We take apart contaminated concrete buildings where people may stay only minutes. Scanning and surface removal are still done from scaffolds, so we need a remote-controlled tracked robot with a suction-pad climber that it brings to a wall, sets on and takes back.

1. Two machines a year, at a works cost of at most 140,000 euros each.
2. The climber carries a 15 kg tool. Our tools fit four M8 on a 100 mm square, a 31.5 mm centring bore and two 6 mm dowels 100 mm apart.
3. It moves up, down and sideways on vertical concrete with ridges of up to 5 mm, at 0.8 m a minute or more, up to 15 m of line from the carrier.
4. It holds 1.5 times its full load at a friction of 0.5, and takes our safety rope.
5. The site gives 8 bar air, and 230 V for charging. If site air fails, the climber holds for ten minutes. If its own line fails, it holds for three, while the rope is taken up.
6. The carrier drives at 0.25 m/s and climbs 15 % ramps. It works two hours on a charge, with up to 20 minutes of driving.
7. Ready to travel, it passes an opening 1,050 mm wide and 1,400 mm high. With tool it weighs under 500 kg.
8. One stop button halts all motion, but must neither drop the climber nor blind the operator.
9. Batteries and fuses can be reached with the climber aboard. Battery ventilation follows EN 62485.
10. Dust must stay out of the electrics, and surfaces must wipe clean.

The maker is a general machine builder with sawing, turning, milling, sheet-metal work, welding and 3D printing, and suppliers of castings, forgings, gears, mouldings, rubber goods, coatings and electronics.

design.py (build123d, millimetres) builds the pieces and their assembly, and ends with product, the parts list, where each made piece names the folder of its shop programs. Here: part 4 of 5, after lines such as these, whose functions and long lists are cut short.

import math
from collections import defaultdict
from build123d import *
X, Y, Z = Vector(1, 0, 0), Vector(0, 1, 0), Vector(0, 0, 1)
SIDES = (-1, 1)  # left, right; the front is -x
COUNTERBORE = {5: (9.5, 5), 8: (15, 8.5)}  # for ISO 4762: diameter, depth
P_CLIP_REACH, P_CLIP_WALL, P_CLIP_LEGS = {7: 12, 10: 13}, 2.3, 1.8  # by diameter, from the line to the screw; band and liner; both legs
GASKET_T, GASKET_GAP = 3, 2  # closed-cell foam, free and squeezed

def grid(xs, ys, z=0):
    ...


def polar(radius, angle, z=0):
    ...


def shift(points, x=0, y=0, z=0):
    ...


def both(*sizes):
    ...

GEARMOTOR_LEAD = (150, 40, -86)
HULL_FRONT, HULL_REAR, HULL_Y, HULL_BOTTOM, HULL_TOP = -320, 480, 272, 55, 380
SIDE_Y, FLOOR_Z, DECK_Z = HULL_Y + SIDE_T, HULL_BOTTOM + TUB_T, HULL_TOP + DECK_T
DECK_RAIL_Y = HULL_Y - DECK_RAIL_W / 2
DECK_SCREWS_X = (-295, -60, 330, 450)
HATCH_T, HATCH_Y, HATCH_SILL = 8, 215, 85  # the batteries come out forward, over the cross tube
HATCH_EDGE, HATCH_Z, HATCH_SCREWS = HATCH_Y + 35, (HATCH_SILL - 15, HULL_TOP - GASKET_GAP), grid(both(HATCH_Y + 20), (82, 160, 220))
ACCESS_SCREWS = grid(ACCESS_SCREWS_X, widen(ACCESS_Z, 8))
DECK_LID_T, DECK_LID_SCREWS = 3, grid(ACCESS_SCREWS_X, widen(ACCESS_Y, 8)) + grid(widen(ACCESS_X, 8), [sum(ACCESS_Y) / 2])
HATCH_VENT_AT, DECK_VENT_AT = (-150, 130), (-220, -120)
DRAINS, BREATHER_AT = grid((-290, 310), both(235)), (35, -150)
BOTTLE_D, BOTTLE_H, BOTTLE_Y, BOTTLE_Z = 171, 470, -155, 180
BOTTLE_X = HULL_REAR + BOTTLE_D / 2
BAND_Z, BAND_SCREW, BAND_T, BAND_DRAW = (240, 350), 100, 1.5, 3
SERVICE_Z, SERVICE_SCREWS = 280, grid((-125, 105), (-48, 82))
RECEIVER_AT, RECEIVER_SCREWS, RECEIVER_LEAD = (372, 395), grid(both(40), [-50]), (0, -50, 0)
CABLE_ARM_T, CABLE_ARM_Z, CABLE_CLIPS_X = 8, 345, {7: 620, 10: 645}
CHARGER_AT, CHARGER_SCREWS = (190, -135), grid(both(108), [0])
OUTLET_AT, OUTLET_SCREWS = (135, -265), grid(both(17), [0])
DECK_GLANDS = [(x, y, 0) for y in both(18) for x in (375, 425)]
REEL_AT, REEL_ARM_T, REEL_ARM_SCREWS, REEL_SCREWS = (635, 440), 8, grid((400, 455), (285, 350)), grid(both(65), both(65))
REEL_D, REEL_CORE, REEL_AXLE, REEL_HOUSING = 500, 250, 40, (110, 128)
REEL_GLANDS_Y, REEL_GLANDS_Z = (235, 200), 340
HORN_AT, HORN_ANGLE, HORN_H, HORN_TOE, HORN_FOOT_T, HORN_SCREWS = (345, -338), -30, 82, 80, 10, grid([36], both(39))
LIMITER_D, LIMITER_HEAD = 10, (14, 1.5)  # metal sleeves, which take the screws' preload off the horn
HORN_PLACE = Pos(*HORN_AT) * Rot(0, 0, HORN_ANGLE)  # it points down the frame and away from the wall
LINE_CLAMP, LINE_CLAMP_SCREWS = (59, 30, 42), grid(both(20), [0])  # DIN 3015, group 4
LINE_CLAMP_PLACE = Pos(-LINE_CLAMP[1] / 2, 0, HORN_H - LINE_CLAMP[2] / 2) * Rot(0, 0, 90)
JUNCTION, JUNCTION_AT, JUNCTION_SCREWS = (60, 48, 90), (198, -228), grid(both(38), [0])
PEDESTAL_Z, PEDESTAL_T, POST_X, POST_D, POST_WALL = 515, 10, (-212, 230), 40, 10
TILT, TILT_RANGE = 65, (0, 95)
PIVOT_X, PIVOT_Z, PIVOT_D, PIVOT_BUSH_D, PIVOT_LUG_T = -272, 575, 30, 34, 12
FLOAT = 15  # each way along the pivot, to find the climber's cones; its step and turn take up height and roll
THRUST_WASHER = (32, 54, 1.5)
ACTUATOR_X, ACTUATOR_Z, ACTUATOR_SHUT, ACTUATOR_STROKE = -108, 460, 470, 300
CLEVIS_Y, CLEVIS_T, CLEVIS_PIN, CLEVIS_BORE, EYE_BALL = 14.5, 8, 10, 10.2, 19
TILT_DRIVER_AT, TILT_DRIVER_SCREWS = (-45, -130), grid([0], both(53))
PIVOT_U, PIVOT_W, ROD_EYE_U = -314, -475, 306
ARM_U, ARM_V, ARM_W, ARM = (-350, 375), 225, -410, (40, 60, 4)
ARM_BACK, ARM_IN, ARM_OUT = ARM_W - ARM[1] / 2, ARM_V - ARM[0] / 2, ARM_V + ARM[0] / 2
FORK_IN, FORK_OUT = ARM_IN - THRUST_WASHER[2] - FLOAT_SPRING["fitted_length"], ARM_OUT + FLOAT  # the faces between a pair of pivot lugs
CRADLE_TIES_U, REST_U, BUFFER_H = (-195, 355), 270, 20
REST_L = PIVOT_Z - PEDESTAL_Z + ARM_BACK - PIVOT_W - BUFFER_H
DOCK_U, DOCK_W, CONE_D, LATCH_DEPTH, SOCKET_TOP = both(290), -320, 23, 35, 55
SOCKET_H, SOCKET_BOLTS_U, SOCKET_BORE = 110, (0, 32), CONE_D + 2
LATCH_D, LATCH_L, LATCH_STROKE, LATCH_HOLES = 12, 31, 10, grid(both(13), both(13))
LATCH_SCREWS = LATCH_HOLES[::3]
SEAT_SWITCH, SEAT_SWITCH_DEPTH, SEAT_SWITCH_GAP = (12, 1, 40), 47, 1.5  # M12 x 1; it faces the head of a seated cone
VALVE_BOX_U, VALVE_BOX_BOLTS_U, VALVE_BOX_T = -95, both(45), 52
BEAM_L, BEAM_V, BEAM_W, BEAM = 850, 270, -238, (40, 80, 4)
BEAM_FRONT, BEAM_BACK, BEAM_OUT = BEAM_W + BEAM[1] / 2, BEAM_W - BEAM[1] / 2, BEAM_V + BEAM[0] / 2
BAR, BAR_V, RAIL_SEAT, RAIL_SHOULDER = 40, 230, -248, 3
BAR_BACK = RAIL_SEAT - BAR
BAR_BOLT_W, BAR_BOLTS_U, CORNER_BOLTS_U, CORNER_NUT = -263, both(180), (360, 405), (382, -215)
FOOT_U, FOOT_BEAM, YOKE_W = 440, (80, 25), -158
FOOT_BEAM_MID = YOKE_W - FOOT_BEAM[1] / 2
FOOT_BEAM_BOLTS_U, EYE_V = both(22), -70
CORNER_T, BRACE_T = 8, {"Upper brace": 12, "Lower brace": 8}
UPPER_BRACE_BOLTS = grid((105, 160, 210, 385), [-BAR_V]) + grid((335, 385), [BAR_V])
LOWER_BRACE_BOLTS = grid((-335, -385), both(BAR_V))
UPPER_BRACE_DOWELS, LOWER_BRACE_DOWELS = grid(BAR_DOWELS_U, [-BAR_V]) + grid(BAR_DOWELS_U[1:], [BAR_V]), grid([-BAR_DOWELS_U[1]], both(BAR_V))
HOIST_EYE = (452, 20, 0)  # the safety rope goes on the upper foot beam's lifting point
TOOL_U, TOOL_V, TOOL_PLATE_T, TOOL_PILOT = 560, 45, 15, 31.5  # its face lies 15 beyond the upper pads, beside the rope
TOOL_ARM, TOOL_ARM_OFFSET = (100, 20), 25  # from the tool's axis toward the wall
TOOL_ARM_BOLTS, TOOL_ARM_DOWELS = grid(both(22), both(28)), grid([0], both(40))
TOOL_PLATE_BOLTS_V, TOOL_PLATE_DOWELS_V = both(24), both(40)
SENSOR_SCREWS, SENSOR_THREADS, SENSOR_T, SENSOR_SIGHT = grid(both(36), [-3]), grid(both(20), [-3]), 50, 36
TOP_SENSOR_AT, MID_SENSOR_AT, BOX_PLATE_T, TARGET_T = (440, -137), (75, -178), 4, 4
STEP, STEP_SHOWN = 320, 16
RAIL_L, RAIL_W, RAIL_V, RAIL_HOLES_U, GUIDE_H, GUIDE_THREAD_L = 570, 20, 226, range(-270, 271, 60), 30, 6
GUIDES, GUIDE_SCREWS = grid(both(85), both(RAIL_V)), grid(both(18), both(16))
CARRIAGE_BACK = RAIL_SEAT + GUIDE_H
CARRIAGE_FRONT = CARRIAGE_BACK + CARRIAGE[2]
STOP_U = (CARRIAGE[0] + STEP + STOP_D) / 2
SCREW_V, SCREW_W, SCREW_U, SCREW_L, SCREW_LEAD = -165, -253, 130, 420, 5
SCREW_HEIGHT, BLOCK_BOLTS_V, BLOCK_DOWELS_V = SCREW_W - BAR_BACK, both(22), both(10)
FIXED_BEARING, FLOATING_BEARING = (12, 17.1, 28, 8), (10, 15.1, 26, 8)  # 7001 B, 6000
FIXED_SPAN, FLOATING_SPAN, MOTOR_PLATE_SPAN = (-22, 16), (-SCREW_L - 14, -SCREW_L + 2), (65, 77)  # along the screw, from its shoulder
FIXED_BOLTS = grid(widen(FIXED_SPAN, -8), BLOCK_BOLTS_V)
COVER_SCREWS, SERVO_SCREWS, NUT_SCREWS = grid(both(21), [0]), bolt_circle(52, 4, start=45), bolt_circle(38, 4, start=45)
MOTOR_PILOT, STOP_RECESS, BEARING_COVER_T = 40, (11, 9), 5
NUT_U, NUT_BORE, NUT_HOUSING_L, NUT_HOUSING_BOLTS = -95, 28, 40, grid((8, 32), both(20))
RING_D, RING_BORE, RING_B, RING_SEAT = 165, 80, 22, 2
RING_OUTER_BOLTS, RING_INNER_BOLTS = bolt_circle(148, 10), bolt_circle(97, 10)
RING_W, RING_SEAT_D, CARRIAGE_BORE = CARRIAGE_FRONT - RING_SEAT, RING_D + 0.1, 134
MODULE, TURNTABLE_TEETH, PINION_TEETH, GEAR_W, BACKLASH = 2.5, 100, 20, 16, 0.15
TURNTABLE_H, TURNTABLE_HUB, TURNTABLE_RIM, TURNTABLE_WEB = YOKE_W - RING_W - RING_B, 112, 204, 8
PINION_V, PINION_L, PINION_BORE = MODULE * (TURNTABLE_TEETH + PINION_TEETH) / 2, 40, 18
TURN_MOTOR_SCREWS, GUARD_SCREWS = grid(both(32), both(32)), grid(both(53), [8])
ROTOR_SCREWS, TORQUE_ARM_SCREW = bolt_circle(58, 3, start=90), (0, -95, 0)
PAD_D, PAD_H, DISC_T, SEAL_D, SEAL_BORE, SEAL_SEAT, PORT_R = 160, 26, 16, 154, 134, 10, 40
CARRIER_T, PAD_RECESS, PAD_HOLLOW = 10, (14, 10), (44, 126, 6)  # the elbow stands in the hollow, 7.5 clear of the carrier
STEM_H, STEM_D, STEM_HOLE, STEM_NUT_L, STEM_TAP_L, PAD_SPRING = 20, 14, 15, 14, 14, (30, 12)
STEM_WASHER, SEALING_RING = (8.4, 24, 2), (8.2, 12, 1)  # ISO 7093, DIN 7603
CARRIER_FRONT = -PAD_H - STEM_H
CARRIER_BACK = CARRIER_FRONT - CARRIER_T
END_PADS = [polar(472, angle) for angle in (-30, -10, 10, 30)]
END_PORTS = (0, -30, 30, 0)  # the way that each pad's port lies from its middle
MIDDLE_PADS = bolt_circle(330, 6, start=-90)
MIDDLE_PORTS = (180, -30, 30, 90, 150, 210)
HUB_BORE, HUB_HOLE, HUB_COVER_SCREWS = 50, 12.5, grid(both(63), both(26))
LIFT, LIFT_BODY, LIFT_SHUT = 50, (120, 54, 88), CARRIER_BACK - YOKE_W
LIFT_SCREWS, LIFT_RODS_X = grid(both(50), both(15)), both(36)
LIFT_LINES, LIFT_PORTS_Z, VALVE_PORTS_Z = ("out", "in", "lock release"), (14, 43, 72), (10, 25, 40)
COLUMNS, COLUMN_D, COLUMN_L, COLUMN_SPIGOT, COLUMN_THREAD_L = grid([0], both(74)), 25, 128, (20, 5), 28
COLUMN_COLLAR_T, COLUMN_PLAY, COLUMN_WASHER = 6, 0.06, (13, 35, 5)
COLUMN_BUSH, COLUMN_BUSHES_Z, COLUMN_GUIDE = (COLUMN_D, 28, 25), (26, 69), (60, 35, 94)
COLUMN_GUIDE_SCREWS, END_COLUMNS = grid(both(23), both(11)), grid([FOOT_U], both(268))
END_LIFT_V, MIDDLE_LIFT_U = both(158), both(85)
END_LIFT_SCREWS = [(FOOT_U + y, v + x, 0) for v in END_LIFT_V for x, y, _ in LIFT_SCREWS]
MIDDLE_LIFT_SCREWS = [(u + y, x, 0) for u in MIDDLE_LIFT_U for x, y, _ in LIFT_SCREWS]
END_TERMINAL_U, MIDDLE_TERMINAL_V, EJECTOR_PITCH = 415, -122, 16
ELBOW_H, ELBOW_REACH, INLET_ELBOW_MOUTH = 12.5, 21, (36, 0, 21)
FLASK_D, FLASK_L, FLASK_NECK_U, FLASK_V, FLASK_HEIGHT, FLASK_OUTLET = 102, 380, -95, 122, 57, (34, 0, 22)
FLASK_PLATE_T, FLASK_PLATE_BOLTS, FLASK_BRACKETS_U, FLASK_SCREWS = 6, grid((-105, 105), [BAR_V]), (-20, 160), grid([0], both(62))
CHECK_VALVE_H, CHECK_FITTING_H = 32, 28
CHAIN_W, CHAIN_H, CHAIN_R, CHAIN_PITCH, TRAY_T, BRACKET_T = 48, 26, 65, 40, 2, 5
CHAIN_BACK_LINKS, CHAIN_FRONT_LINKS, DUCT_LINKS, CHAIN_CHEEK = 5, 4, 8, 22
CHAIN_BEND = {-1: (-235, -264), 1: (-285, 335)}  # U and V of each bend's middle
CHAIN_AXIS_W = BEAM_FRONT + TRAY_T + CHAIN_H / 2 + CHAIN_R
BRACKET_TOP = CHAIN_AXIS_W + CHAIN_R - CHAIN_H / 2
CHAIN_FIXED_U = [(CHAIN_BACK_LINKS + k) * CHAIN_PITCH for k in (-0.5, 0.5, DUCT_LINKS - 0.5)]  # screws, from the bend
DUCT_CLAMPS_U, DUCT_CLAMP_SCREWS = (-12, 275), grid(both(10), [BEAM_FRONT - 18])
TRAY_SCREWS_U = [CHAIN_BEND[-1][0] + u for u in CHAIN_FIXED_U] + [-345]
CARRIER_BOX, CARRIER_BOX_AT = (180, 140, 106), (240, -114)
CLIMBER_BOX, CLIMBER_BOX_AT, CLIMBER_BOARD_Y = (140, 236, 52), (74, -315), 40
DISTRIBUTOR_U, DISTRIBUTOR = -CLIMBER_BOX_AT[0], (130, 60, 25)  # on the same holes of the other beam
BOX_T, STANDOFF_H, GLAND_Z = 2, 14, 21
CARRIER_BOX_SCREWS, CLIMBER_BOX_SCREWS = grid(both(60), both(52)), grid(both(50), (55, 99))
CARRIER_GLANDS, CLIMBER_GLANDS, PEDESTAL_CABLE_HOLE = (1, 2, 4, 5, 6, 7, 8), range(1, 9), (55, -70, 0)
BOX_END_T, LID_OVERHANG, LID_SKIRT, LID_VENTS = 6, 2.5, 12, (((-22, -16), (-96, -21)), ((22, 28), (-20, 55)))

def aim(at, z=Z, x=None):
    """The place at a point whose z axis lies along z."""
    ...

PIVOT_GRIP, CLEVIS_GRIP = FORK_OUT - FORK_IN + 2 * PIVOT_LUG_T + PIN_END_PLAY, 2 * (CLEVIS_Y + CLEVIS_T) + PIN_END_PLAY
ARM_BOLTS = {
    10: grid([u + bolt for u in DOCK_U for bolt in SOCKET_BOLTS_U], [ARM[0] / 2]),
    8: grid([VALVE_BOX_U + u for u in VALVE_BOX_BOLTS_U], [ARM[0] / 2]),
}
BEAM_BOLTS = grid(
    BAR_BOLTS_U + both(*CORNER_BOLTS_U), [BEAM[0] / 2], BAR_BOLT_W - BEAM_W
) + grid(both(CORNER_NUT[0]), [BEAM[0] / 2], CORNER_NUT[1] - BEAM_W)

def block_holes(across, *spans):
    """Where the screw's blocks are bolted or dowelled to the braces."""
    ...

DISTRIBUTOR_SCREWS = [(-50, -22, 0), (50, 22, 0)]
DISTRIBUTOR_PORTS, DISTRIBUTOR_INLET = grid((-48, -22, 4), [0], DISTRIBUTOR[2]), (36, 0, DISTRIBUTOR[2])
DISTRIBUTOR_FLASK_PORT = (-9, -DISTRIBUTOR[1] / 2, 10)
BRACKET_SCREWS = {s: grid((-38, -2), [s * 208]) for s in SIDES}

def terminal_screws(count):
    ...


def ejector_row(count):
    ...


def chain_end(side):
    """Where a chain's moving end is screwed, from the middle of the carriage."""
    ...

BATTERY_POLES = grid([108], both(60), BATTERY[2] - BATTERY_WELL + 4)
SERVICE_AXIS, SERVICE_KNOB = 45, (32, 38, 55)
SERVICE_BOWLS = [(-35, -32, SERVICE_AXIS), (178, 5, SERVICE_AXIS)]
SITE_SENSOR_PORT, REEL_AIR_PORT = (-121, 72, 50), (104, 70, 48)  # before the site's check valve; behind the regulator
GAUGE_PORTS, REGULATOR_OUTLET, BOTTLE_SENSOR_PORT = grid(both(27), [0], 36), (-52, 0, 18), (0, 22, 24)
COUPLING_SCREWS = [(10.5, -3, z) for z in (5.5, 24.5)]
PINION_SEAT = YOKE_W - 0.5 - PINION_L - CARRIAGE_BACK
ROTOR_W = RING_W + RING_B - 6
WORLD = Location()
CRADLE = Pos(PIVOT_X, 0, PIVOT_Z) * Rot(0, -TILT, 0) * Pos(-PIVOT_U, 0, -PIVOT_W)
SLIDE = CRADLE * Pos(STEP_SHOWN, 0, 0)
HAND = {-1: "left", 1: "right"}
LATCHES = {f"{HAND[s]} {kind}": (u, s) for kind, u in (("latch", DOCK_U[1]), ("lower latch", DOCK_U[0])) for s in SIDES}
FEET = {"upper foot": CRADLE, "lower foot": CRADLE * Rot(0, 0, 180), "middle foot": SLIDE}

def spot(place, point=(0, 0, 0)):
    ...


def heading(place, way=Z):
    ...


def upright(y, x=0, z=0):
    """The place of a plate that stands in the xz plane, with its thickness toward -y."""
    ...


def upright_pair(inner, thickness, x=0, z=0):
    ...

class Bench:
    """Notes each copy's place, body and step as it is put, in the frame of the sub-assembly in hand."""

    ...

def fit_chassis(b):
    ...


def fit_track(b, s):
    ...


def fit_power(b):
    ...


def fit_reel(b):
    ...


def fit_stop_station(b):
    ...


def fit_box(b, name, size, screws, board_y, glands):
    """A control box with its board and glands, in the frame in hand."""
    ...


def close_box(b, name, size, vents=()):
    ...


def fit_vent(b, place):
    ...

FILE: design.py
def fit_deck(b):
    deck = b.put("Deck", Pos(0, 0, HULL_TOP), [Z * 20, Vector(30, 0, 90)])  # on a bead of sealant, along the bulkhead too
    b.join("glue", deck, b.put("Deck seal", Pos(0, 0, DECK_Z), [Vector(24, 0, 100)]))
    b.join("glue", deck, b.put("Deck gasket", Pos(0, 0, DECK_Z)))
    b.put("Breather", Pos(*BREATHER_AT, DECK_Z))  # for the switchgear's room
    fit_vent(b, Pos(*DECK_VENT_AT, DECK_Z))  # the battery room's outlet; its inlet lies low in the hatch
    b.screws(8, 20, grid(DECK_SCREWS_X, both(DECK_RAIL_Y), DECK_Z))
    for number, (x, y, _) in enumerate(DECK_GLANDS, 1):
        b.glands["Deck", number] = b.put("Gland 8" if number <= 2 else "Gland 6", Pos(x, y, DECK_Z))
    b.put("Charger", Pos(*CHARGER_AT, DECK_Z))
    b.screws(5, 12, shift(CHARGER_SCREWS, *CHARGER_AT, DECK_Z + 4))
    b.put("Umbilical outlet", Pos(*OUTLET_AT, DECK_Z))
    b.screws(5, 45, shift(OUTLET_SCREWS, *OUTLET_AT, DECK_Z + 38))
    posts = grid(POST_X, both(DECK_RAIL_Y))
    b.put("Post", [Pos(p) for p in shift(posts, z=DECK_Z)])
    b.begin()
    plate = b.put("Pedestal plate", Pos(0, 0, PEDESTAL_Z - PEDESTAL_T))
    for inner in (FORK_IN - PIVOT_LUG_T, FORK_OUT):
        b.join("weld", plate, b.put("Pivot lug", upright_pair(inner, PIVOT_LUG_T, PIVOT_X, PIVOT_Z)))
    b.finish("pedestal")
    b.screws(12, 150, shift(posts, z=PEDESTAL_Z))
    b.put("Tilt driver", Pos(*TILT_DRIVER_AT, PEDESTAL_Z))
    b.screws(5, 12, shift(TILT_DRIVER_SCREWS, *TILT_DRIVER_AT, PEDESTAL_Z + 4))
    b.work_on("carrier", Pos(*CARRIER_BOX_AT, PEDESTAL_Z))
    fit_box(b, "Carrier", CARRIER_BOX, CARRIER_BOX_SCREWS, 0, CARRIER_GLANDS)
    wire_deck(b)
    b.put("Deck lid", Pos(0, 0, DECK_Z + GASKET_GAP), [Z * 22, -X * 104, Y * 400])
    b.screws(5, 12, shift(DECK_LID_SCREWS, z=DECK_Z + GASKET_GAP + DECK_LID_T))
    b.join("glue", "Right side-1", b.put("Cover gasket", upright(SIDE_Y + GASKET_T), Y))
    cover = upright(SIDE_Y + GASKET_GAP + BOX_T)
    b.put("Side cover", cover, Y)
    b.screws(5, 12, ACCESS_SCREWS, -Z, cover)


def fit_air_supply(b):
    b.work_on("carrier", aim((HULL_FRONT - GASKET_GAP - HATCH_T, 0, SERVICE_Z), -X, -Y))
    b.join("glue", "Tub-1", b.put("Hatch gasket", Pos(0, -SERVICE_Z, -HATCH_T - GASKET_GAP), [Z * 30, Y * 400]))
    b.join("glue", "Deck-1", b.put("Hatch strip", aim((0, HULL_TOP - SERVICE_Z, -HATCH_T - GASKET_GAP), -Y), Z, 30))
    b.begin()
    b.put("Battery hatch", Pos(0, -SERVICE_Z, -HATCH_T))
    unit, knob = b.note("Service unit", WORLD), b.note("Regulator knob", aim(SERVICE_KNOB, Y))
    b.step([unit, knob, b.note("Outlet manifold", WORLD), *[b.note("Filter bowl", aim(p, -Y)) for p in SERVICE_BOWLS]], Z)
    b.join("press", knob, unit)
    b.screws(6, 12, shift(SERVICE_SCREWS, z=4))
    fit_vent(b, Pos(HATCH_VENT_AT[0], HATCH_VENT_AT[1] - SERVICE_Z))
    b.finish("battery hatch", [Z * 30, Y * 85, Z * 200])
    b.screws(5, 16, shift(HATCH_SCREWS, y=-SERVICE_Z))
    b.put("Site air sensor", aim(SITE_SENSOR_PORT, Y), Y, 30)
    b.work_on("carrier", WORLD)
    neck = Pos(BOTTLE_X, BOTTLE_Y, BOTTLE_Z + BOTTLE_H) * Rot(0, 0, -50)
    bottle, valve = b.note("Air bottle", Pos(BOTTLE_X, BOTTLE_Y, BOTTLE_Z)), b.note("Bottle valve", neck)
    knobs = [b.note("Valve knob", neck * aim((48 * s, 0, 16), s * X)) for s in SIDES]
    b.step([bottle, valve, *knobs], X)
    b.join("press", knobs, valve)
    b.join("clamp", b.put("Bottle band", [aim((HULL_REAR, BOTTLE_Y, z), X, Z) for z in BAND_Z], X, 200), bottle)
    b.screws(5, 10, [(HULL_REAR + BAND_DRAW + BAND_T, BOTTLE_Y + y, z) for y in both(BAND_SCREW) for z in BAND_Z], X)
    head = neck * Pos(0, 0, 36)
    b.step([b.note("Bottle regulator", head)] + [b.note("Gauge", head * Pos(p)) for p in GAUGE_PORTS], Z)
    b.put("Bottle sensor", head * aim(BOTTLE_SENSOR_PORT, Y), heading(head, Y), 30)


def fit_pin(b, pin, clip, place, grip, body=None):
    b.put(pin, place, -heading(place), grip + 15, body)
    b.put(clip, place * Pos(0, 0, grip), heading(place), 15, body)


def fit_cradle(b):
    b.work_on("cradle", CRADLE)
    b.begin()
    arms = b.put("Cradle arm", [Pos(0, v, ARM_W) for v in both(ARM_V)])
    ties = b.put("Cradle tie", [Pos(u, 0, ARM_W) * Rot(0, 0, 90) for u in CRADLE_TIES_U])
    b.join("weld", arms, ties)  # TIG fillets throughout
    b.join("weld", ties[1], b.put("Cradle lug", upright_pair(CLEVIS_Y, CLEVIS_T, ROD_EYE_U, PIVOT_W), -Z))
    rests = b.put("Cradle rest", [Pos(REST_U, v, ARM_BACK - REST_L) for v in both(ARM_V)], -Z)
    pivots = upright_pair(ARM_IN, ARM[0], PIVOT_U, PIVOT_W)
    for arm, rest, bearing, place in zip(arms, rests, b.put("Pivot block", pivots, -Z), pivots):
        b.join("weld", arm, [rest, bearing])
        b.join("press", bearing, [b.put("Pivot bush", place, Y, 40), b.put("Pivot bush", place * Pos(0, 0, 20), -Y, 40)])
    b.put("Beam sleeve", [aim(p, -Y) for p in shift(ARM_BOLTS[8], 0, -ARM_V, ARM_W)], Y, 50)
    for s in SIDES:
        b.put("Arm sleeve", [aim(p, -Y) for p in shift(ARM_BOLTS[10], 0, s * ARM_V, ARM_W)], Y, 50)
        b.unit(aim((REST_U, s * ARM_V, ARM_BACK - REST_L), -Z), [("Buffer stud", None), ("Rest buffer", None)], -Z, 40)
        b.put("Dock socket", [Pos(u, s * BEAM_V, DOCK_W) for u in DOCK_U], s * Y)
        b.screws(10, 60, grid([u + bolt for u in DOCK_U for bolt in SOCKET_BOLTS_U], [s * ARM_IN], ARM_W), -s * Y)
    for name, (u, s) in LATCHES.items():
        place = aim((u + SOCKET_TOP, s * BEAM_V, DOCK_W - LATCH_DEPTH), X, Y if u > 0 else -s * Z)  # the lower pair's ports face inward
        b.begin()
        b.unit(place, [("Latch cylinder", None), ("Latch piston", name)])
        b.put("Latch bolt", place * Pos(0, 0, -6 - LATCH_STROKE), -X, 30, name)
        b.finish(name, X, 70)
        b.screws(4, 65, shift(LATCH_SCREWS, z=55), on=place)
        b.put("Seat switch", aim((u, s * ARM_OUT, DOCK_W - SEAT_SWITCH_DEPTH), -s * Y), -s * Y, 60)
        b.joint(name, "slide", "cradle", name, place.position, X, range=[0, LATCH_STROKE])
    b.put("Cradle valve box", upright(-ARM_OUT, VALVE_BOX_U, ARM_W), -Y)
    b.screws(8, 50, grid([VALVE_BOX_U + u for u in VALVE_BOX_BOLTS_U], [-ARM_IN], ARM_W), Y)
    b.finish("cradle", X, 200)
    b.work_on("carrier", WORLD)
    for s in SIDES:
        on_pivot = lambda y: aim((PIVOT_X, s * y, PIVOT_Z), -s * Y)
        b.put("Thrust washer", on_pivot(ARM_IN), X, 70, "cradle")
        b.put("Centring spring", on_pivot(ARM_IN - THRUST_WASHER[2]), X, 70)
        fit_pin(b, "Pivot pin", "Circlip 30", on_pivot(FORK_OUT + PIVOT_LUG_T), PIVOT_GRIP)
    foot, eye = Vector(ACTUATOR_X, 0, ACTUATOR_Z), spot(CRADLE, (ROD_EYE_U, 0, PIVOT_W))
    balls = [b.note("Actuator ball", aim(point, Y), body) for point, body in ((foot, "carrier"), (eye, "cradle"))]
    b.step(
        [b.note("Actuator housing", aim(foot, eye - foot), "actuator"), b.note("Actuator rod", aim(eye, eye - foot), "actuator rod"), *balls],
        [X * 150, Z * 300]
    )
    for point, body in ((foot, "carrier"), (eye, "cradle")):
        fit_pin(b, "Actuator pin", "Circlip 10", aim(point + Y * (CLEVIS_Y + CLEVIS_T), -Y), CLEVIS_GRIP, body)
    b.joint(
        "tilt", "turn-slide", "carrier", "cradle", (PIVOT_X, 0, PIVOT_Z), -Y,
        range={"turn": [angle - TILT for angle in TILT_RANGE], "slide": both(FLOAT)}
    )
    b.joint("actuator swing", "ball", "carrier", "actuator", foot, -Y, range={"tilt": both(2), "lean": both(2), "turn": [-72, 26]})
    b.joint(
        "actuator stroke", "slide", "actuator", "actuator rod", foot, eye - foot,
        range=[ACTUATOR_SHUT + out - (eye - foot).length for out in (0, ACTUATOR_STROKE)]
    )


def fit_frame(b):
    b.work_on("climber", CRADLE)
    turns = [WORLD, Rot(0, 0, 180)]
    bars = b.put("Rail bar", [turn * Pos(0, -BAR_V, RAIL_SEAT) for turn in turns])
    for s, bar in zip(SIDES, bars):
        b.dowels(bar, [(u, v, BAR_BACK) for u, v, _ in UPPER_BRACE_DOWELS + LOWER_BRACE_DOWELS if s * v > 0])
    for piece, bolts, length in (("Upper brace", UPPER_BRACE_BOLTS, 25), ("Lower brace", LOWER_BRACE_BOLTS, 20)):
        b.put(piece, Pos(0, 0, BAR_BACK - BRACE_T[piece]), -Z)
        b.screws(8, length, shift(bolts, z=BAR_BACK - BRACE_T[piece]), -Z)
    b.put("Eye bolt", aim((*HOIST_EYE[:2], BAR_BACK - BRACE_T["Upper brace"]), -Z), -Z)
    for v in both(RAIL_V):
        guides = [b.note("Guide block", Pos(u + STEP_SHOWN, v, RAIL_SEAT), "carriage") for u, side, _ in GUIDES if side == v]
        b.step([b.note("Rail", Pos(0, v, RAIL_SEAT))], Z)
        b.screws(5, 20, grid(RAIL_HOLES_U, [v], RAIL_SEAT + 9))
        b.step(guides, X, 450)
    for turn, hand in zip(turns, HAND.values()):
        beam = turn * Pos(0, -BEAM_V, BEAM_W)
        b.begin()
        b.put("Side beam", beam)
        b.put("Beam sleeve", [beam * aim(p, -Y) for p in BEAM_BOLTS], heading(turn, Y), 50)
        b.finish(f"{hand} beam")
    b.put("Dock cone", [Pos(p) for p in grid(DOCK_U, both(BEAM_V), DOCK_W)], -Z)
    b.screws(10, 20, grid(DOCK_U, both(BEAM_V), BEAM_BACK + BEAM[2]))
    for turn, first in zip(turns, ("Corner plate", "Anchor plate")):
        b.screws(8, 55, grid(BAR_BOLTS_U, [-BEAM_OUT], BAR_BOLT_W), -Y, turn)
        for piece, place in zip((first, "Corner plate"), upright_pair(BEAM_OUT, CORNER_T)):
            b.put(piece, turn * place, heading(turn, X), 200)
    for s in SIDES:
        face = [s * (BEAM_OUT + CORNER_T)]
        b.screws(8, 65, grid(both(*CORNER_BOLTS_U), face, BAR_BOLT_W), s * Y)
        b.screws(8, 60, grid(both(CORNER_NUT[0]), face, CORNER_NUT[1]), s * Y)
        b.nuts(8, grid(both(CORNER_NUT[0]), [s * (BEAM_OUT - BEAM[0])], CORNER_NUT[1]), -s * Y, then=[Z * 150])
    b.put("Target plate", upright(-BEAM_OUT - CORNER_T, *TOP_SENSOR_AT), -Y)
    sensor = upright(-BEAM_OUT - CORNER_T - TARGET_T, *TOP_SENSOR_AT)  # outboard, where it sees past the outer pad
    b.put("Wall sensor", sensor, -Y)
    b.put("Button screw", [sensor * aim(p, -Z) for p in shift(SENSOR_THREADS, z=-CORNER_T - TARGET_T)], Y, 30)  # a column guide passes their heads


def fit_step_drive(b):
    axis = aim((SCREW_U, SCREW_V, SCREW_W), X, Y)
    along = lambda u: axis * Pos(0, 0, u)
    nut = along(NUT_U + STEP_SHOWN - SCREW_U)
    b.begin()
    screw, _ = b.step([b.note("Ball screw", axis, "step screw"), b.note("Ball nut", nut, "carriage")], Z)
    b.put("Nut housing", nut, X, 300, "carriage")
    b.screws(5, 20, shift(NUT_SCREWS, z=-10), -Z, nut, "carriage")
    fixed = b.put("Fixed block", axis, X)
    floating = b.put("Floating block", along(FLOATING_SPAN[0]), -X)
    for kind, housing, u, way in (
        ("Fixed", fixed, 0, X), ("Fixed", fixed, FIXED_BEARING[3], X), ("Floating", floating, -SCREW_L - FLOATING_BEARING[3], -X)
    ):
        inner, outer = b.unit(along(u), [(f"{kind} bearing inner ring", "step screw"), (f"{kind} bearing outer ring", None)], way)
        b.join("press", inner, screw)  # the rings are push fits, held by lock nut, cover and circlip
        if housing == fixed:
            b.join("press", outer, housing)
    b.put("Circlip 10", along(-SCREW_L - FLOATING_BEARING[3] - 1), -X, 20, "step screw")
    b.put("Lock nut", along(FIXED_SPAN[1]), X, 50, "step screw")
    b.put("Bearing cover", along(FIXED_SPAN[1]), X)
    b.screws(4, 12, shift(COVER_SCREWS, z=FIXED_SPAN[1] + BEARING_COVER_T), on=axis)
    coupling = b.put("Coupling", along(30) * Rot(0, 0, 180), X, 50, "step screw")
    b.finish("step screw", Z)
    b.begin()
    plate = b.put("Motor plate", along(MOTOR_PLATE_SPAN[0]))
    _, shaft = b.unit(along(MOTOR_PLATE_SPAN[1]), [("Step servo", None), ("Step servo shaft", "step screw")], X)
    b.screws(5, 20, shift(SERVO_SCREWS, z=MOTOR_PLATE_SPAN[0]), -Z, axis)
    b.finish("step servo", [X * 16, Y * 60, -X * 40, Z * 200])
    b.screws(3, 10, COUPLING_SCREWS, -Y, along(30) * Rot(0, 0, 180), "step screw")
    b.join("clamp", coupling, [screw, shaft])
    for housing, span in ((fixed, FIXED_SPAN), (floating, FLOATING_SPAN), (plate, MOTOR_PLATE_SPAN)):
        b.dowels(housing, shift(block_holes(BLOCK_DOWELS_V, span), z=BAR_BACK))
    upper, lower = (BAR_BACK - thick for thick in BRACE_T.values())
    b.screws(8, 30, shift(FIXED_BOLTS, SCREW_U, SCREW_V, upper), -Z)
    b.screws(6, 20, shift(block_holes(BLOCK_BOLTS_V, MOTOR_PLATE_SPAN), z=upper), -Z)
    b.screws(6, 16, shift(block_holes(BLOCK_BOLTS_V, FLOATING_SPAN), z=lower), -Z)
    stops = grid(both(STOP_U), both(RAIL_V))
    b.put("End stop", [Pos(p) for p in shift(stops, z=RAIL_SEAT)])
    b.screws(6, 45, shift(stops, z=CARRIAGE_FRONT - STOP_RECESS[1]))
    b.joint("step", "slide", "climber", "carriage", (STEP_SHOWN, 0, CARRIAGE_BACK), X, range=[u - STEP_SHOWN for u in both(STEP / 2)])
    b.joint("step screw", "hinge", "climber", "step screw", axis.position, X)


def fit_carriage(b):
    b.work_on("carriage", SLIDE)
    b.put("Carriage", Pos(0, 0, CARRIAGE_BACK))
    b.screws(5, 12, [p for u, v, _ in GUIDES for p in shift(GUIDE_SCREWS, u, v, CARRIAGE_FRONT - COUNTERBORE[5][1])])
    b.screws(6, 25, shift(NUT_HOUSING_BOLTS, NUT_U, SCREW_V, CARRIAGE_FRONT))
    motor = Pos(0, PINION_V, CARRIAGE_BACK)
    shaft = motor * Rot(0, 0, 180 / PINION_TEETH)
    b.step([b.note("Turn motor", motor), b.note("Turn motor shaft", shaft, "pinion")], -Z)
    b.screws(6, 20, shift(TURN_MOTOR_SCREWS, 0, PINION_V, CARRIAGE_FRONT))
    b.work_on("pinion", SLIDE * shaft * Pos(0, 0, PINION_SEAT))
    b.put("Pinion key", Pos(PINION_BORE / 2 - 3.5, 0, PINION_L / 2), X, 15)
    b.put("Pinion", WORLD)
    b.put("Set screw", aim((0, PINION_BORE / 2 + 8, 12), Y), Y, 15)
    b.work_on("carriage", SLIDE)
    b.unit(Pos(0, 0, RING_W), [("Turning outer ring", None), ("Turning inner ring", "turntable")])
    b.screws(5, 25, shift(RING_OUTER_BOLTS, z=RING_W + RING_B - 5.4))
    b.put("Pinion guard", Pos(0, PINION_V, CARRIAGE_FRONT))
    b.screws(5, 10, shift(GUARD_SCREWS, 0, PINION_V, CARRIAGE_FRONT + BOX_T))
    b.joint("turn", "hinge", "carriage", "turntable", (0, 0, RING_W), Z, range=both(180))  # not in the step's last 15, where the pads would meet
    b.joint("pinion", "hinge", "carriage", "pinion", motor.position, Z)


def fit_chains(b):
    floor = BEAM_FRONT + TRAY_T
    for s in SIDES:
        u, v = CHAIN_BEND[s]
        b.work_on("climber", CRADLE)
        if s < 0:
            b.put("Left tray", Pos(0, 0, BEAM_FRONT))
        else:
            b.begin()
            b.clinch(b.put("Right tray", Pos(0, 0, BEAM_FRONT)), grid([u + x for x in CHAIN_FIXED_U], [v], BEAM_FRONT), -Z)
            b.finish("right tray")
        b.screws(4, 8, [(-s * x, -s * CHAIN_BEND[-1][1], floor) for x in (TRAY_SCREWS_U[3:] if s < 0 else TRAY_SCREWS_U[:3])])
        b.put("Chain duct", Pos(u + CHAIN_BACK_LINKS * CHAIN_PITCH, v, floor + CHAIN_H / 2))
        b.put("Energy chain", Pos(u, v, CHAIN_AXIS_W))
        b.screws(4, 10, grid([u + x for x in CHAIN_FIXED_U], [v], floor + 3))
        if s < 0:
            b.put("Duct clamp", [Pos(x, -BEAM_OUT, BEAM_FRONT) for x in DUCT_CLAMPS_U], -Y, 60)
            b.screws(4, 8, [(x + dx, -BEAM_OUT - TRAY_T, w) for x in DUCT_CLAMPS_U for dx, w, _ in DUCT_CLAMP_SCREWS], -Y)
        b.work_on("carriage", SLIDE)
        b.put(f"{HAND[s].title()} bracket", Pos(0, 0, CARRIAGE_FRONT), [X * 45, Z * 8, X * 60, Z * 150])
        b.screws(5, 14, shift(BRACKET_SCREWS[s], z=CARRIAGE_FRONT + BRACKET_T))
        b.screws(4, 8, [(*chain_end(s), BRACKET_TOP + 3)])


def fit_column_guides(b, name, columns):
    for hand, (u, v, _) in zip(HAND.values(), columns):
        place = aim((u, v, CARRIER_BACK), -Z)
        b.begin()
        guide = b.put("Column guide", place)
        for z, way in zip(COLUMN_BUSHES_Z, (Z, -Z)):
            b.join("press", guide, b.put("Column bush", place * Pos(0, 0, z), way, 60))
        b.finish(f"{name} {hand} column guide", -Z)
        b.screws(6, 25, shift(COLUMN_GUIDE_SCREWS, u, v, CARRIER_FRONT))  # tightened over a gauge of the two columns


def fit_columns(b, columns, web, screw_length):
    b.put("Guide column", [Pos(p) for p in shift(columns, z=YOKE_W)])
    b.put("Column washer", [aim(p, -Z) for p in shift(columns, z=YOKE_W - web)], -Z, 40)
    b.screws(12, screw_length, shift(columns, z=YOKE_W - web - COLUMN_WASHER[2]), -Z)


def fit_tool_mount(b, beam):
    back, end = YOKE_W - FOOT_BEAM[1], TOOL_U - TOOL_PLATE_T
    middle = back - TOOL_ARM[1] / 2
    b.dowels(beam, shift(TOOL_ARM_DOWELS, FOOT_U, TOOL_V, back))
    arm = b.put("Tool arm", Pos(FOOT_U, TOOL_V, back), -Z)
    b.screws(8, 35, shift(TOOL_ARM_BOLTS, FOOT_U, TOOL_V, back - TOOL_ARM[1]), -Z)
    b.dowels(arm, shift(grid([end], TOOL_PLATE_DOWELS_V, middle), y=TOOL_V), X)
    b.put("Tool plate", aim((TOOL_U, TOOL_V, middle - TOOL_ARM_OFFSET), -X, Z), X)
    b.screws(8, 25, shift(grid([TOOL_U - COUNTERBORE[8][1]], TOOL_PLATE_BOLTS_V, middle), y=TOOL_V), X)


def fit_foot(b, name, base, carrier, cylinders, terminal, terminal_place, pads, ports, mouths):
    """cylinders: (place, the way that its elbows face); ports, mouths: the angles of each pad's port and of its elbow."""
    b.work_on(name, FEET[name])
    b.begin()
    b.put(carrier, Pos(0, 0, CARRIER_BACK))
    fit_column_guides(b, name, COLUMNS if base == "turntable" else END_COLUMNS)
    for place, way in cylinders:
        b.unit(place, [("Lift cylinder", None), ("Lift yoke", base)], -Z)
        b.screws(8, 25, shift(LIFT_SCREWS, z=-CARRIER_T), -Z, place)
        b.put(
            "Elbow 6", [aim(spot(place, (0, -LIFT_BODY[1] / 2, z)), heading(place, -Y), way) for z in LIFT_PORTS_Z], heading(place, -Y), 20
        )
    b.step([b.note(terminal, terminal_place)] + [b.note("Ejector", terminal_place * Pos(0, y, 22)) for y in ejector_row(len(pads))], -Z)
    b.screws(5, 60, shift(terminal_screws(len(pads)), z=50), on=terminal_place)
    b.put("Pad spring", [Pos(p) for p in shift(pads, z=CARRIER_FRONT)], Z, 40)
    for number, (point, port, mouth) in enumerate(zip(shift(pads, z=-PAD_H), ports, mouths), 1):
        place, recess = Pos(point) * Rot(0, 0, port), DISC_T - PAD_RECESS[1]
        b.begin()
        disc = b.put("Pad disc", place)
        b.join(
            "glue", disc,
            [b.put("Pad seal", place * Pos(0, 0, DISC_T - SEAL_SEAT), Z, 40), b.put("Pad facing", place * Pos(0, 0, DISC_T), Z, 40)]
        )
        b.put("Pad stem", place * Pos(0, 0, -STEM_H), -Z, 20)
        b.put("Sealing ring", place * Pos(0, 0, recess), Z, 30)
        b.screws(8, 16, [(0, 0, recess + SEALING_RING[2])], on=place)
        b.put("Elbow 6", aim(spot(place, (PORT_R, 0, PAD_HOLLOW[2])), -Z, polar(1, mouth)), -Z, 20)
        b.finish(f"{name} pad {number}", Z, 60)
    b.put("Stem washer", [aim(p, -Z) for p in shift(pads, z=CARRIER_BACK)], -Z, 20)
    b.nuts(8, shift(pads, z=CARRIER_BACK - STEM_WASHER[2]), -Z, 20)
    b.joint(
        name.replace("foot", "lift"), "slide", base, name, (cylinders[0][0].position + cylinders[1][0].position) / 2, Z, range=[0, LIFT]
    )


def fit_feet(b):
    for n, name in enumerate(("upper foot", "lower foot"), 1):
        cylinders = [(aim((FOOT_U, v, CARRIER_BACK), -Z, Y), -s * Y) for s, v in zip(SIDES, END_LIFT_V)]
        fit_foot(
            b, name, "climber", "End carrier", cylinders, "End terminal", aim((END_TERMINAL_U, 0, CARRIER_BACK), -Z), END_PADS, END_PORTS,
            (25, 70, -70, -25)
        )
        pipe_end_foot(b, name, n)
        b.work_on("climber", FEET[name])
        b.begin()
        beam = b.put("Foot beam", Pos(FOOT_U, 0, YOKE_W))
        fit_columns(b, END_COLUMNS, FOOT_BEAM[1], 45)
        b.finish(f"{name} beam", -Z)
        b.screws(8, 35, shift(END_LIFT_SCREWS, z=YOKE_W - FOOT_BEAM[1]), -Z)
        eye = "Lifting point" if name == "upper foot" else "Eye bolt"  # a level frame pulls the rope's sideways
        b.put(eye, aim((FOOT_U + FOOT_BEAM[0] / 2, EYE_V, FOOT_BEAM_MID), X), X)
        if name == "upper foot":
            fit_tool_mount(b, beam)
        b.finish(name, X, 250)
        for s in SIDES:
            b.screws(8, 25, grid([FOOT_U + u for u in FOOT_BEAM_BOLTS_U], [s * (BEAM_OUT + CORNER_T)], FOOT_BEAM_MID), s * Y)
    cylinders = [(aim((u, 0, CARRIER_BACK), -Z, -s * Y), -Y) for s, u in zip(SIDES, MIDDLE_LIFT_U)]
    fit_foot(
        b, "middle foot", "turntable", "Middle carrier", cylinders, "Middle terminal", aim((0, MIDDLE_TERMINAL_V, CARRIER_BACK), -Z, -Y),
        MIDDLE_PADS, MIDDLE_PORTS, (-90, -115, -55, 175, 235, 295)
    )
    pipe_middle_foot(b)
    b.work_on("turntable", SLIDE)
    b.begin()
    b.put("Turntable", Pos(0, 0, RING_W + RING_B))
    fit_columns(b, COLUMNS, TURNTABLE_WEB, 30)
    b.finish("turntable", -Z)
    in_web = [p for p in MIDDLE_LIFT_SCREWS if math.hypot(*p) < TURNTABLE_RIM / 2]
    b.screws(8, 16, shift(in_web, z=YOKE_W - TURNTABLE_WEB), -Z)
    b.screws(8, 25, shift([p for p in MIDDLE_LIFT_SCREWS if p not in in_web], z=YOKE_W - GEAR_W), -Z)
    b.finish("middle foot")
    b.screws(5, 40, shift(RING_INNER_BOLTS, z=YOKE_W))
    b.unit(Pos(0, 0, ROTOR_W), [("Rotary joint rotor", None), ("Rotary joint stator", "carriage")], -Z)
    b.screws(4, 16, shift(ROTOR_SCREWS, z=ROTOR_W - 6), -Z)
    b.screws(5, 12, shift([TORQUE_ARM_SCREW], z=CARRIAGE_BACK - 3), -Z, body="carriage")
    b.work_on("middle foot", SLIDE)
    b.put("Hub cover", Pos(0, 0, CARRIER_FRONT))
    b.screws(5, 12, shift(HUB_COVER_SCREWS, z=CARRIER_FRONT + 3))


def fit_flask(b):
    b.work_on("climber", CRADLE)
    back = BAR_BACK - FLASK_PLATE_T
    b.put("Flask plate", Pos(0, 0, back), -Z)
    b.screws(8, 20, shift(FLASK_PLATE_BOLTS, z=back), -Z)
    brackets = [aim((u, FLASK_V, back), -Z) for u in FLASK_BRACKETS_U]
    b.begin()
    flask, _ = b.unit(aim((FLASK_NECK_U, FLASK_V, back - FLASK_HEIGHT), -X), [("Air flask", None), ("Flask regulator", None)])
    b.join("clamp", b.put("Flask bracket", brackets, X, 320), flask)
    b.finish("air flask", -Z)
    for place in brackets:
        b.screws(5, 10, shift(FLASK_SCREWS, z=5), on=place)

def fit_climber_controls(b):
    b.work_on("climber", CRADLE)
    b.put("Box plate", upright(-BEAM_OUT), -Y)
    b.work_on("climber", CRADLE * aim((DISTRIBUTOR_U, BEAM_OUT, BEAM_W), Y, -X))
    b.put("Air distributor", WORLD)
    b.screws(4, 30, shift(DISTRIBUTOR_SCREWS, z=DISTRIBUTOR[2]))
    for s in SIDES:
        b.put("Blanking plug", aim((s * DISTRIBUTOR[0] / 2, 0, 10), s * X), s * X, 15)  # a tool takes its air here
    b.put("Elbow 8", [aim(p, Z, polar(1, angle)) for p, angle in zip(DISTRIBUTOR_PORTS, (180, 235, 270))], Z, 20)
    b.put("Check valve", Pos(DISTRIBUTOR_INLET), Z, 20)
    b.put("Elbow 16", Pos(0, 0, CHECK_VALVE_H) * aim(DISTRIBUTOR_INLET, Z, polar(1, 325)), Z, 20)
    b.put("Check fitting", aim(DISTRIBUTOR_FLASK_PORT, -Y), -Y, 20)
    b.work_on("climber", CRADLE * Rot(0, 0, 180) * upright(-BEAM_OUT))
    b.put("Junction box", Pos(*JUNCTION_AT))
    b.screws(4, 8, shift(JUNCTION_SCREWS, *JUNCTION_AT, 4), then=[Z * JUNCTION[2]])
    b.work_on("climber", b.frame * Pos(0, 0, CORNER_T) * HORN_PLACE)
    b.begin()
    horn, under = b.put("Line horn", WORLD), [spot(LINE_CLAMP_PLACE, p) for p in shift(LINE_CLAMP_SCREWS, z=-HORN_FOOT_T)]
    for points, way in ((shift(HORN_SCREWS, z=HORN_FOOT_T), Z), (under, -Z)):
        b.join("press", horn, b.put("Limiter", [aim(p, way) for p in points], way, 15))
    b.put("Line clamp", LINE_CLAMP_PLACE)
    b.screws(6, 65, shift(LINE_CLAMP_SCREWS, z=LINE_CLAMP[2]), on=LINE_CLAMP_PLACE)
    b.nuts(6, shift(under, z=-LIMITER_HEAD[1]), -Z)
    b.finish("line horn")
    b.screws(6, 20, shift(HORN_SCREWS, z=HORN_FOOT_T + LIMITER_HEAD[1]))
    b.work_on("climber", CRADLE * upright(-BEAM_OUT - BOX_PLATE_T, *CLIMBER_BOX_AT))
    fit_box(b, "Climber", CLIMBER_BOX, CLIMBER_BOX_SCREWS, CLIMBER_BOARD_Y, CLIMBER_GLANDS)
    b.work_on("climber", CRADLE * upright(-BEAM_OUT - BOX_PLATE_T, *MID_SENSOR_AT))
    b.put("Wall sensor", WORLD)
    b.screws(4, 55, shift(SENSOR_SCREWS, z=SENSOR_T))


def fit_robot():
    b = Bench()
    fit_chassis(b)
    for s in SIDES:
        fit_track(b, s)
    for fit in (fit_power, fit_reel, fit_stop_station, fit_deck, fit_air_supply, pipe_carrier, fit_cradle, wire_cradle):
        fit(b)
    b.begin()
    for fit in (fit_frame, fit_step_drive, fit_carriage, fit_chains, fit_feet, wire_turntable, fit_flask, fit_climber_controls, wire_climber):
        fit(b)
    b.work_on("climber", CRADLE)
    b.finish("climber", Z, 300)
    b.open_groups[-1][-1]["aside"] = {f"Latch {part}-{n}": heading(CRADLE, X) * LATCH_STROKE for part in ("bolt", "piston") for n in range(1, 5)}
    b.joint(
        "dock", "slide", "cradle", "climber", (0, 0, DOCK_W), Z, range=[0, 70], comes_out=True, holds_by=["Latch bolt-1", "Dock cone-3"],
        after=dict.fromkeys(LATCHES, LATCH_STROKE)
    )
    couple_climber(b)
    close_box(b, "Climber", CLIMBER_BOX, LID_VENTS)
    close_box(b, "Carrier", CARRIER_BOX)
    return b


# ---------------------------------------------------------------- wiring and hoses

CARRIER_TAIL, CLIMBER_TAIL = 61.2, 41.2  # from a board's plug to its gland
END_FOOT_CUT = {"inner pad": 135, "outer pad": 255, "lift out": 70, "lift in": 73, "lift lock release": 79, "lift sensor": 70}
CUT = {  # free lengths of each harness, from hold to hold
    "Battery link": [92],
    "Battery plus": [285, 295],
    "Battery minus": [285, 185],
    "Isolator feed": [410, 195],
    "Main feed": [130, 180, 360, 455],
    "Contactor feed": [90],
    "Contactor link": [74],
    "Switched feed": [90],
    "Track supply": [190],
    "Relay supply": [135],
    "Contactor 1 coil": [220],
    "Contactor 2 coil": [90],
    "Remote stop": [405],
    "Left motor": [290],
    "Left brake and encoder": [340],
    "Right motor": [380],
    "Right brake and encoder": [540],
    "Reel supply": [225, 165, 140],
    "Reel bus": [390, 140],
    "Controller supply": [CARRIER_TAIL, 230, 480],
    "Charging lead": [170, 185, 265, 310, 115],
    "Track driver bus": [CARRIER_TAIL, 320, 340],
    "Stop circuit": [390, 260],
    "Receiver bus": [CARRIER_TAIL, 205],
    "Tilt driver bus": [CARRIER_TAIL, 81.5],
    "Outlet bus": [CARRIER_TAIL, 260],
    "Reserve air": [600, 300, 290, 205],
    "Site air": [620, 255, 310, 210, 279, 320, 290],
    "Air main": [200, 190, 165],
    "Reel air": [190, 345, 155, 155, 380],
    "Site air sensor": [CARRIER_TAIL, 185, 255, 240],
    "Bottle sensor": [CARRIER_TAIL, 410],
    "Operator link": [290, 575],
    "Mains lead": [385, 105],
    "Earth lead": [52],
    "Actuator lead": [385],
    "Left latch": [115, 140, 130, 115, 90, 70, 310, 80],
    "Right latch": [165, 160, 180, 145, 180, 145, 135, 115, 230, 125],
    "Left lower latch": [71, 75, 210, 215, 160, 190],
    "Right lower latch": [85, 90, 125, 125, 250, 250, 125, 240],
    "Cradle lines": [117, 165, 460, 128, 81],
    "Middle pad 1": [145],
    "Middle pad 2": [175],
    "Middle pad 3": [405],
    "Middle pad 4": [370, 265],
    "Middle pad 5": [405],
    "Middle pad 6": [175],
    "Middle lift 1 out": [110],
    "Middle lift 1 in": [110],
    "Middle lift 1 lock release": [115],
    "Middle lift 1 sensor": [75],
    "Middle lift 2 out": [110],
    "Middle lift 2 in": [110],
    "Middle lift 2 lock release": [115],
    "Middle lift 2 sensor": [75],
    "Middle foot air": [480],
    "Middle foot bus": [505],
    "Climber supply": [CLIMBER_TAIL, 210, 295, 165, 225, 120],
    "Middle sensor": [CLIMBER_TAIL, 125],
    "Top sensor": [CLIMBER_TAIL, 115, 190],
    "Upper foot bus": [CLIMBER_TAIL, 160, 100, 260, 275],
    "Lower foot bus": [CLIMBER_TAIL, 180, 110, 115, 260, 275],
    "Upper foot air": [195, 150, 110, 275, 295],
    "Lower foot air": [270, 101, 260, 295],
    "Step servo": [CLIMBER_TAIL, 200, 335],
    "Turn servo": [CLIMBER_TAIL, 405, 910, 276, 265],
    "Slip ring feed": [CLIMBER_TAIL, 310, 910, 299, 230],
    "Rotary union feed": [215, 260, 910, 415, 235],
    "Flask air": [190],
    "Umbilical": [51, 51, 950, 121, 215],
    **{f"{foot} foot {hand} {line}": [cut] for foot in ("Upper", "Lower") for hand in HAND.values() for line, cut in END_FOOT_CUT.items()},
}
TIE_MOUNT_H, HOSE_BORE = 5, {4: 2, 6: 4, 8: 6, 10: 7, 12: 8, 16: 11}
TRACK_AMPS, TILT_AMPS, STEP_AMPS, TURN_AMPS, CLIMBER_CONTROL_AMPS, CARRIER_CONTROL_AMPS, RELAY_AMPS = 30, 4, 8.3, 6.3, 2, 1, 0.7
SWITCHED_AMPS = 2 * TRACK_AMPS + TILT_AMPS + STEP_AMPS
BATTERY_AMPS = SWITCHED_AMPS + CLIMBER_CONTROL_AMPS + CARRIER_CONTROL_AMPS + RELAY_AMPS
LOGIC_AMPS, COIL_AMPS = 0.25, 0.45
IN_A_ROW = range(1, 9)
CAN_PINS, DRIVE_PINS, TERMINAL_PINS = (2, 3, 4, 5), (1, 3, 2, 4, 5), (2, 3, 4, 5, 1)  # of the bought units: plus, 0 V, CAN_H, CAN_L, coils
SWITCH_PINS = (1, 3, 4)  # IEC 60947-5-2: plus, 0 V, signal
CAN_PAIR = (("CANH", "white", 0.05), ("CANL", "black", 0.05))


def cable(kind, d, *cores, pins=IN_A_ROW, far_pins=IN_A_ROW):
    """cores: (net, colour, amps); they lie on the pins at the first end, and on the far pins at the other."""
    rows = [[net, str(pin), str(far), colour, amps] for pin, far, (net, colour, amps) in zip(pins, far_pins, cores)]
    return {"kind": kind, "d": d, "cores": rows}


def power_bus(amps):
    return cable("4x1.5 star-quad robot cable", 8, ("+24V", "brown", amps), ("GND", "blue", amps), *CAN_PAIR, far_pins=DRIVE_PINS)


def light_bus(amps, far_pins=CAN_PINS):
    return cable("4x0.5 star-quad robot cable", 6, ("+24V_F", "brown", amps), ("GND", "blue", amps), *CAN_PAIR, far_pins=far_pins)


def foot_bus(far_pins=TERMINAL_PINS):
    """A terminal's logic stays on; its coils are on the rail that a stop cuts."""
    logic, coils = ("+24V_F", "brown", LOGIC_AMPS), ("+24V_V", "grey", COIL_AMPS)
    return cable("5x0.5 robot cable with a twisted pair", 6, logic, ("GND", "blue", LOGIC_AMPS + COIL_AMPS), *CAN_PAIR, coils, far_pins=far_pins)


def latch_bus(pins=DRIVE_PINS):
    """Likewise the cradle's valve box."""
    cores = ("+24V_C", "brown", LOGIC_AMPS), ("GND", "blue", LOGIC_AMPS + COIL_AMPS), *CAN_PAIR, ("+24V", "grey", COIL_AMPS)
    return cable("5x1.5 robot cable with a twisted pair", 8, *cores, pins=pins, far_pins=DRIVE_PINS)


def two_rails(drives, control, pins=(1, 2, 3)):
    return cable("3x2.5 cable", 8, ("+24V", "brown", drives), ("GND", "blue", drives + control), ("+24V_C", "grey", control), pins=pins)


def signals(*nets):
    colours = ("brown", "blue", "white", "black", "grey", "pink")
    return cable(f"{len(nets)}x0.34 screened cable", 6, *[(net, colour, 0.05) for net, colour in zip(nets, colours)])


def switch_lead(net, far_pins=IN_A_ROW):
    return cable("3x0.14 cable", 3, ("+24V_S", "brown", 0.02), ("GND", "blue", 0.02), (net, "black", 0.01), far_pins=far_pins)


def hose(d, colour="blue"):
    return {"kind": f"{colour} PU hose {d}x{HOSE_BORE[d]}", "d": d, "colour": colour}


def end(b, copy, by, at, out, **words):
    """A termination, in the copy's own coordinates."""
    place = b.place_of(copy)
    words = {key: heading(place, value) if isinstance(value, Vector) else value for key, value in words.items()}
    return {"on": copy, "by": by, "at": spot(place, at), "out": heading(place, out), **words}


def open_end(at):
    return {"by": "open", "at": Vector(at), "out": Vector(-0.96, 0, 0.28)}


def elbow(b, near, tube=6):
    """The mouth of the elbow next to a point."""
    places = b.places[f"Elbow {tube}"]
    number = min(range(len(places)), key=lambda n: (places[n].position - spot(b.frame, near)).length)
    return end(b, f"Elbow {tube}-{number + 1}", "fitting", (ELBOW_REACH, 0, ELBOW_H), X)


def gland(b, wall, number):
    place = b.place_of(b.glands[wall, number])
    return {"by": b.glands[wall, number], "at": spot(place, (0, 0, 8)), "along": heading(place)}


def port(b, box, number):
    """A plug on a box's board, and the gland before it."""
    board = "Controller board-1" if box == "Carrier" else "Controller board-2"
    return {"board": board, "ref": f"J{number}", "fitted_in_place": True, "keyed": "coding pins"}, gland(b, box, number)


def tie(b, host, at, up, along, bundle, then=()):
    """Bonds a tie mount to a face of the host; gives the hold for a bundle of that diameter."""
    mount = b.put("Tie mount", aim(at, up, along), [up * 8, *then])
    b.join("glue", mount, host)
    return {"tie": mount, "at": spot(b.frame, Vector(at) + up * (TIE_MOUNT_H + bundle / 2)), "along": heading(b.frame, along)}


def arm_clip(b, line, up):
    """Screws a P-clip to a face of the cable arm; gives the hold that takes a trailing line's pull."""
    place = aim((CABLE_CLIPS_X[line], -SIDE_Y - CABLE_ARM_T * (up.Y < 0), CABLE_ARM_Z), up, Z)
    clip = b.put(f"P-clip {line}", place, Z, 40)
    b.screws(5, 10, [(0, 0, P_CLIP_LEGS)], on=place)
    return {"by": clip, "at": spot(place, (P_CLIP_REACH[line], 0, line / 2 + P_CLIP_WALL)), "along": X}


def harness(b, name, runs, cables=(), wires=()):
    """runs: (ends, holds and points in turn, words); cables: (cable, end, end); wires: (net, end, pin, end, pin, size, amps)."""
    stops, cuts, listed = [], iter(CUT.get(name, ())), []
    holds = lambda stop: "along" in stop and stop.get("by") != "strip"

    def label(stop):
        stops.extend([stop] * all(stop is not other for other in stops))
        return ("hold " if holds(stop) else "end ") + str([stop is other for other in stops].index(True) + 1)

    for way, words in runs:
        via = []
        for stop in way[:-1]:
            via += [label(stop), next(cuts, 0)] if isinstance(stop, dict) else [spot(b.frame, stop)]
        listed.append({"via": [*via, label(way[-1])], **words})
    b.harnesses.append({
        "name": name,
        "after": b.open_groups[-1][-1]["put"][-1],
        "ends": {label(stop): stop for stop in stops if not holds(stop)},
        "holds": {label(stop): stop for stop in stops if holds(stop)},
        "runs": listed,
        "cables": [{**line, "from": label(first), "to": label(last)} for line, first, last in cables],
        "wires": [
            [net, f"{label(first)}.{pin}", f"{label(last)}.{other}", size, amps] for net, first, pin, last, other, size, amps in wires
        ],
    })


def lay(b, name, line, *way):
    """One cable or hose; the word "chain" stands between the two holds of an energy chain."""
    runs = [(way, {})]
    if "chain" in way:
        k = way.index("chain")
        runs = [(way[:k], {}), ((way[k - 1], way[k + 1]), {"chain": True}), (way[k + 1 :], {})]
    harness(b, name, runs, [(line, way[0], way[-1])])


def link(b, name, size, amps, nets, *way, **words):
    """Single wires, one for each net, between two ends."""
    colour = lambda net: "black" if net == "GND" or net.endswith("-") else "red"
    harness(
        b, name, [(way, words)],
        wires=[(net, way[0], pin, way[-1], pin, f"{size} mm2 {colour(net)} silicone", amps) for pin, net in enumerate(nets, 1)]
    )


def wire_power(b):
    pole = lambda n, k, out: end(b, f"Battery-{n}", "ring M6", BATTERY_POLES[k], out, row=Z)
    isolator = lambda x, out: end(b, "Isolator-1", "ring M6", (x, 0, -36), out, row=-Z)
    contact = lambda n, x, out: end(b, f"Contactor-{n}", "ring M6", (x, 0, 62), out, row=Z)
    side = lambda x, z, along: tie(b, "Left side-1", (x, -HULL_Y, z), Y, along, 9, [Y * 50, Z * 300])
    through = lambda name: gland(b, "Bulkhead", name)
    link(b, "Battery link", 25, BATTERY_AMPS, ["BAT_12V"], pole(1, 0, X), (-295, 0, 252), pole(2, 1, X))
    link(
        b, "Battery plus", 25, BATTERY_AMPS, ["BAT_24V"], pole(1, 1, Y), (-215, -203, 250), through("plus"), (50, -160, 275), (34, -50, 325),
        battery_fuse(b, -10, -31), cover="red sleeve"
    )
    link(b, "Battery minus", 25, BATTERY_AMPS, ["GND"], pole(2, 0, -Y), (-215, 203, 250), through("minus"), (48, 215, 295), fuses(b, 28, 85))
    link(b, "Isolator feed", 25, BATTERY_AMPS, ["FUSED"], battery_fuse(b, -10, 31), (26, 10, 352), (50, -190, 325), through("fused"), isolator(14, X))
    floor = tie(b, "Tub-1", (90, 30, FLOOR_Z), Z, Y, 9, [Z * 60, -Y * 220, Z * 300])
    link(
        b, "Main feed", 25, BATTERY_AMPS, ["MAIN"], isolator(-14, -Y), side(-175, 200, X), through("main"), (75, -190, 165), (90, -105, 120), floor,
        (90, 190, 125), (88, 235, 220), (82, 205, 305), fuses(b, 28, 55)
    )
    link(b, "Contactor feed", 25, SWITCHED_AMPS, ["MAIN"], fuses(b, -28, 85), (66, 96, 298), contact(1, -16, -Y))
    link(b, "Contactor link", 25, SWITCHED_AMPS, ["BETWEEN"], contact(1, 16, Y), contact(2, 16, -Y))
    link(b, "Switched feed", 25, SWITCHED_AMPS, ["SWITCHED"], contact(2, -16, -Y), (159, 96, 298), fuses(b, -28, -8))
    link(b, "Track supply", 25, 2 * TRACK_AMPS, ["TRACK_24V", "GND"], fuses(b, -28, 35, 14), (104, 60, 340), driver(b, -45, -75, 14))
    link(b, "Relay supply", 0.75, RELAY_AMPS, ["RELAY_24V", "GND"], fuses(b, 28, -85, 5), (245, 156, 340), relay(b, -14, 38))
    for n, x, way in ((1, -4, [(165, 48, 335), (255, 55, 355)]), (2, -16, [(248, 64, 332)])):
        tails = end(b, f"Contactor-{n}", "lead", (0, 22, 62), Z, row=X, pitch=3)
        link(b, f"Contactor {n} coil", 0.5, 0.3, [f"K{n}+", f"K{n}-", f"MIRROR{n}", f"MIRROR{n + 1}"], tails, *way, relay(b, x, -38), cover="sleeve")
    receiver = end(b, "Receiver-1", "lead", RECEIVER_LEAD, -Z)
    lay(b, "Remote stop", signals("S31", "S32", "S41", "S42"), receiver, (345, -210, 350), (310, -100, 360), (296, 20, 362), relay(b, 10, -38))
    x, y, z = GEARMOTOR_LEAD
    ways = {  # the driver's terminal and the points, for the motor and for its brake and encoder
        -1: ((-20, (175, -125, 325), (270, -186, 268)), (-65, (135, -135, 345), (260, -190, 305))),
        1: ((65, (280, -75, 325), (322, -20, 275), (322, 150, 259)), (25, (255, -85, 345), (322, -10, 295), (318, 145, 287))),
    }
    for n, (s, hand) in enumerate(HAND.items(), 1):
        motor = lambda offset: end(b, f"Track gearmotor-{n}", "lead", (x + offset, -s * y, z), -s * Y, row=Z, pitch=6)
        (power, *power_way), (signal, *signal_way) = ways[s]
        link(b, f"{hand.title()} motor", 6, TRACK_AMPS, [f"M{n}+", f"M{n}-"], driver(b, 45, power, 12), *power_way, motor(-14))
        nets = (
            ("+5V", "red", 0.1), ("GND", "blue", 0.1), (f"A{n}", "white", 0.01), (f"B{n}", "grey", 0.01), (f"BRAKE{n}+", "brown", 0.8),
            (f"BRAKE{n}-", "black", 0.8)
        )
        lay(
            b, f"{hand.title()} brake and encoder", cable("6x0.25 screened cable", 6, *nets), driver(b, 45, signal, 3.5), *signal_way,
            motor(14)
        )


def fuses(b, x, y, pitch=12):
    return end(b, "Fuse block-1", "ferrule", (x, y, 35), Z, row=Y, pitch=pitch)


def battery_fuse(b, x, y):
    return end(b, "Battery fuses-1", "ferrule", (x, y, 45), Z)


def driver(b, x, y, pitch):
    return end(b, "Track driver-1", "ferrule", (x, y, 55), Z, row=Y, pitch=pitch)


def relay(b, x, y):
    return end(b, "Safety relay-1", "ferrule", (x, y, 80), Z, row=Y, pitch=3.5)


def wire_reel(b):
    rim = lambda k: polar(REEL_HOUSING[0] / 2, -60, REEL_GLANDS_Y[k] - SIDE_Y - REEL_ARM_T)
    ring = lambda k: end(b, "Reel stand-1", "screw", rim(k), Vector(polar(1, -60)), row=Z, pitch=4)
    side = tie(b, "Right side-1", (335, HULL_Y, REEL_GLANDS_Z), -Y, X, 8, [-Y * 50, Z * 300])
    lay(b, "Reel supply", two_rails(STEP_AMPS, CLIMBER_CONTROL_AMPS), fuses(b, 28, -55, 6), (225, 205, 330), side, gland(b, "Rear", 1), ring(0))
    pair = cable("2x0.5 twisted pair cable", 6, *CAN_PAIR)
    lay(b, "Reel bus", pair, driver(b, -45, 76, 3.5), (295, 25, 335), (325, 110, 345), (370, 195, 340), gland(b, "Rear", 2), ring(1))
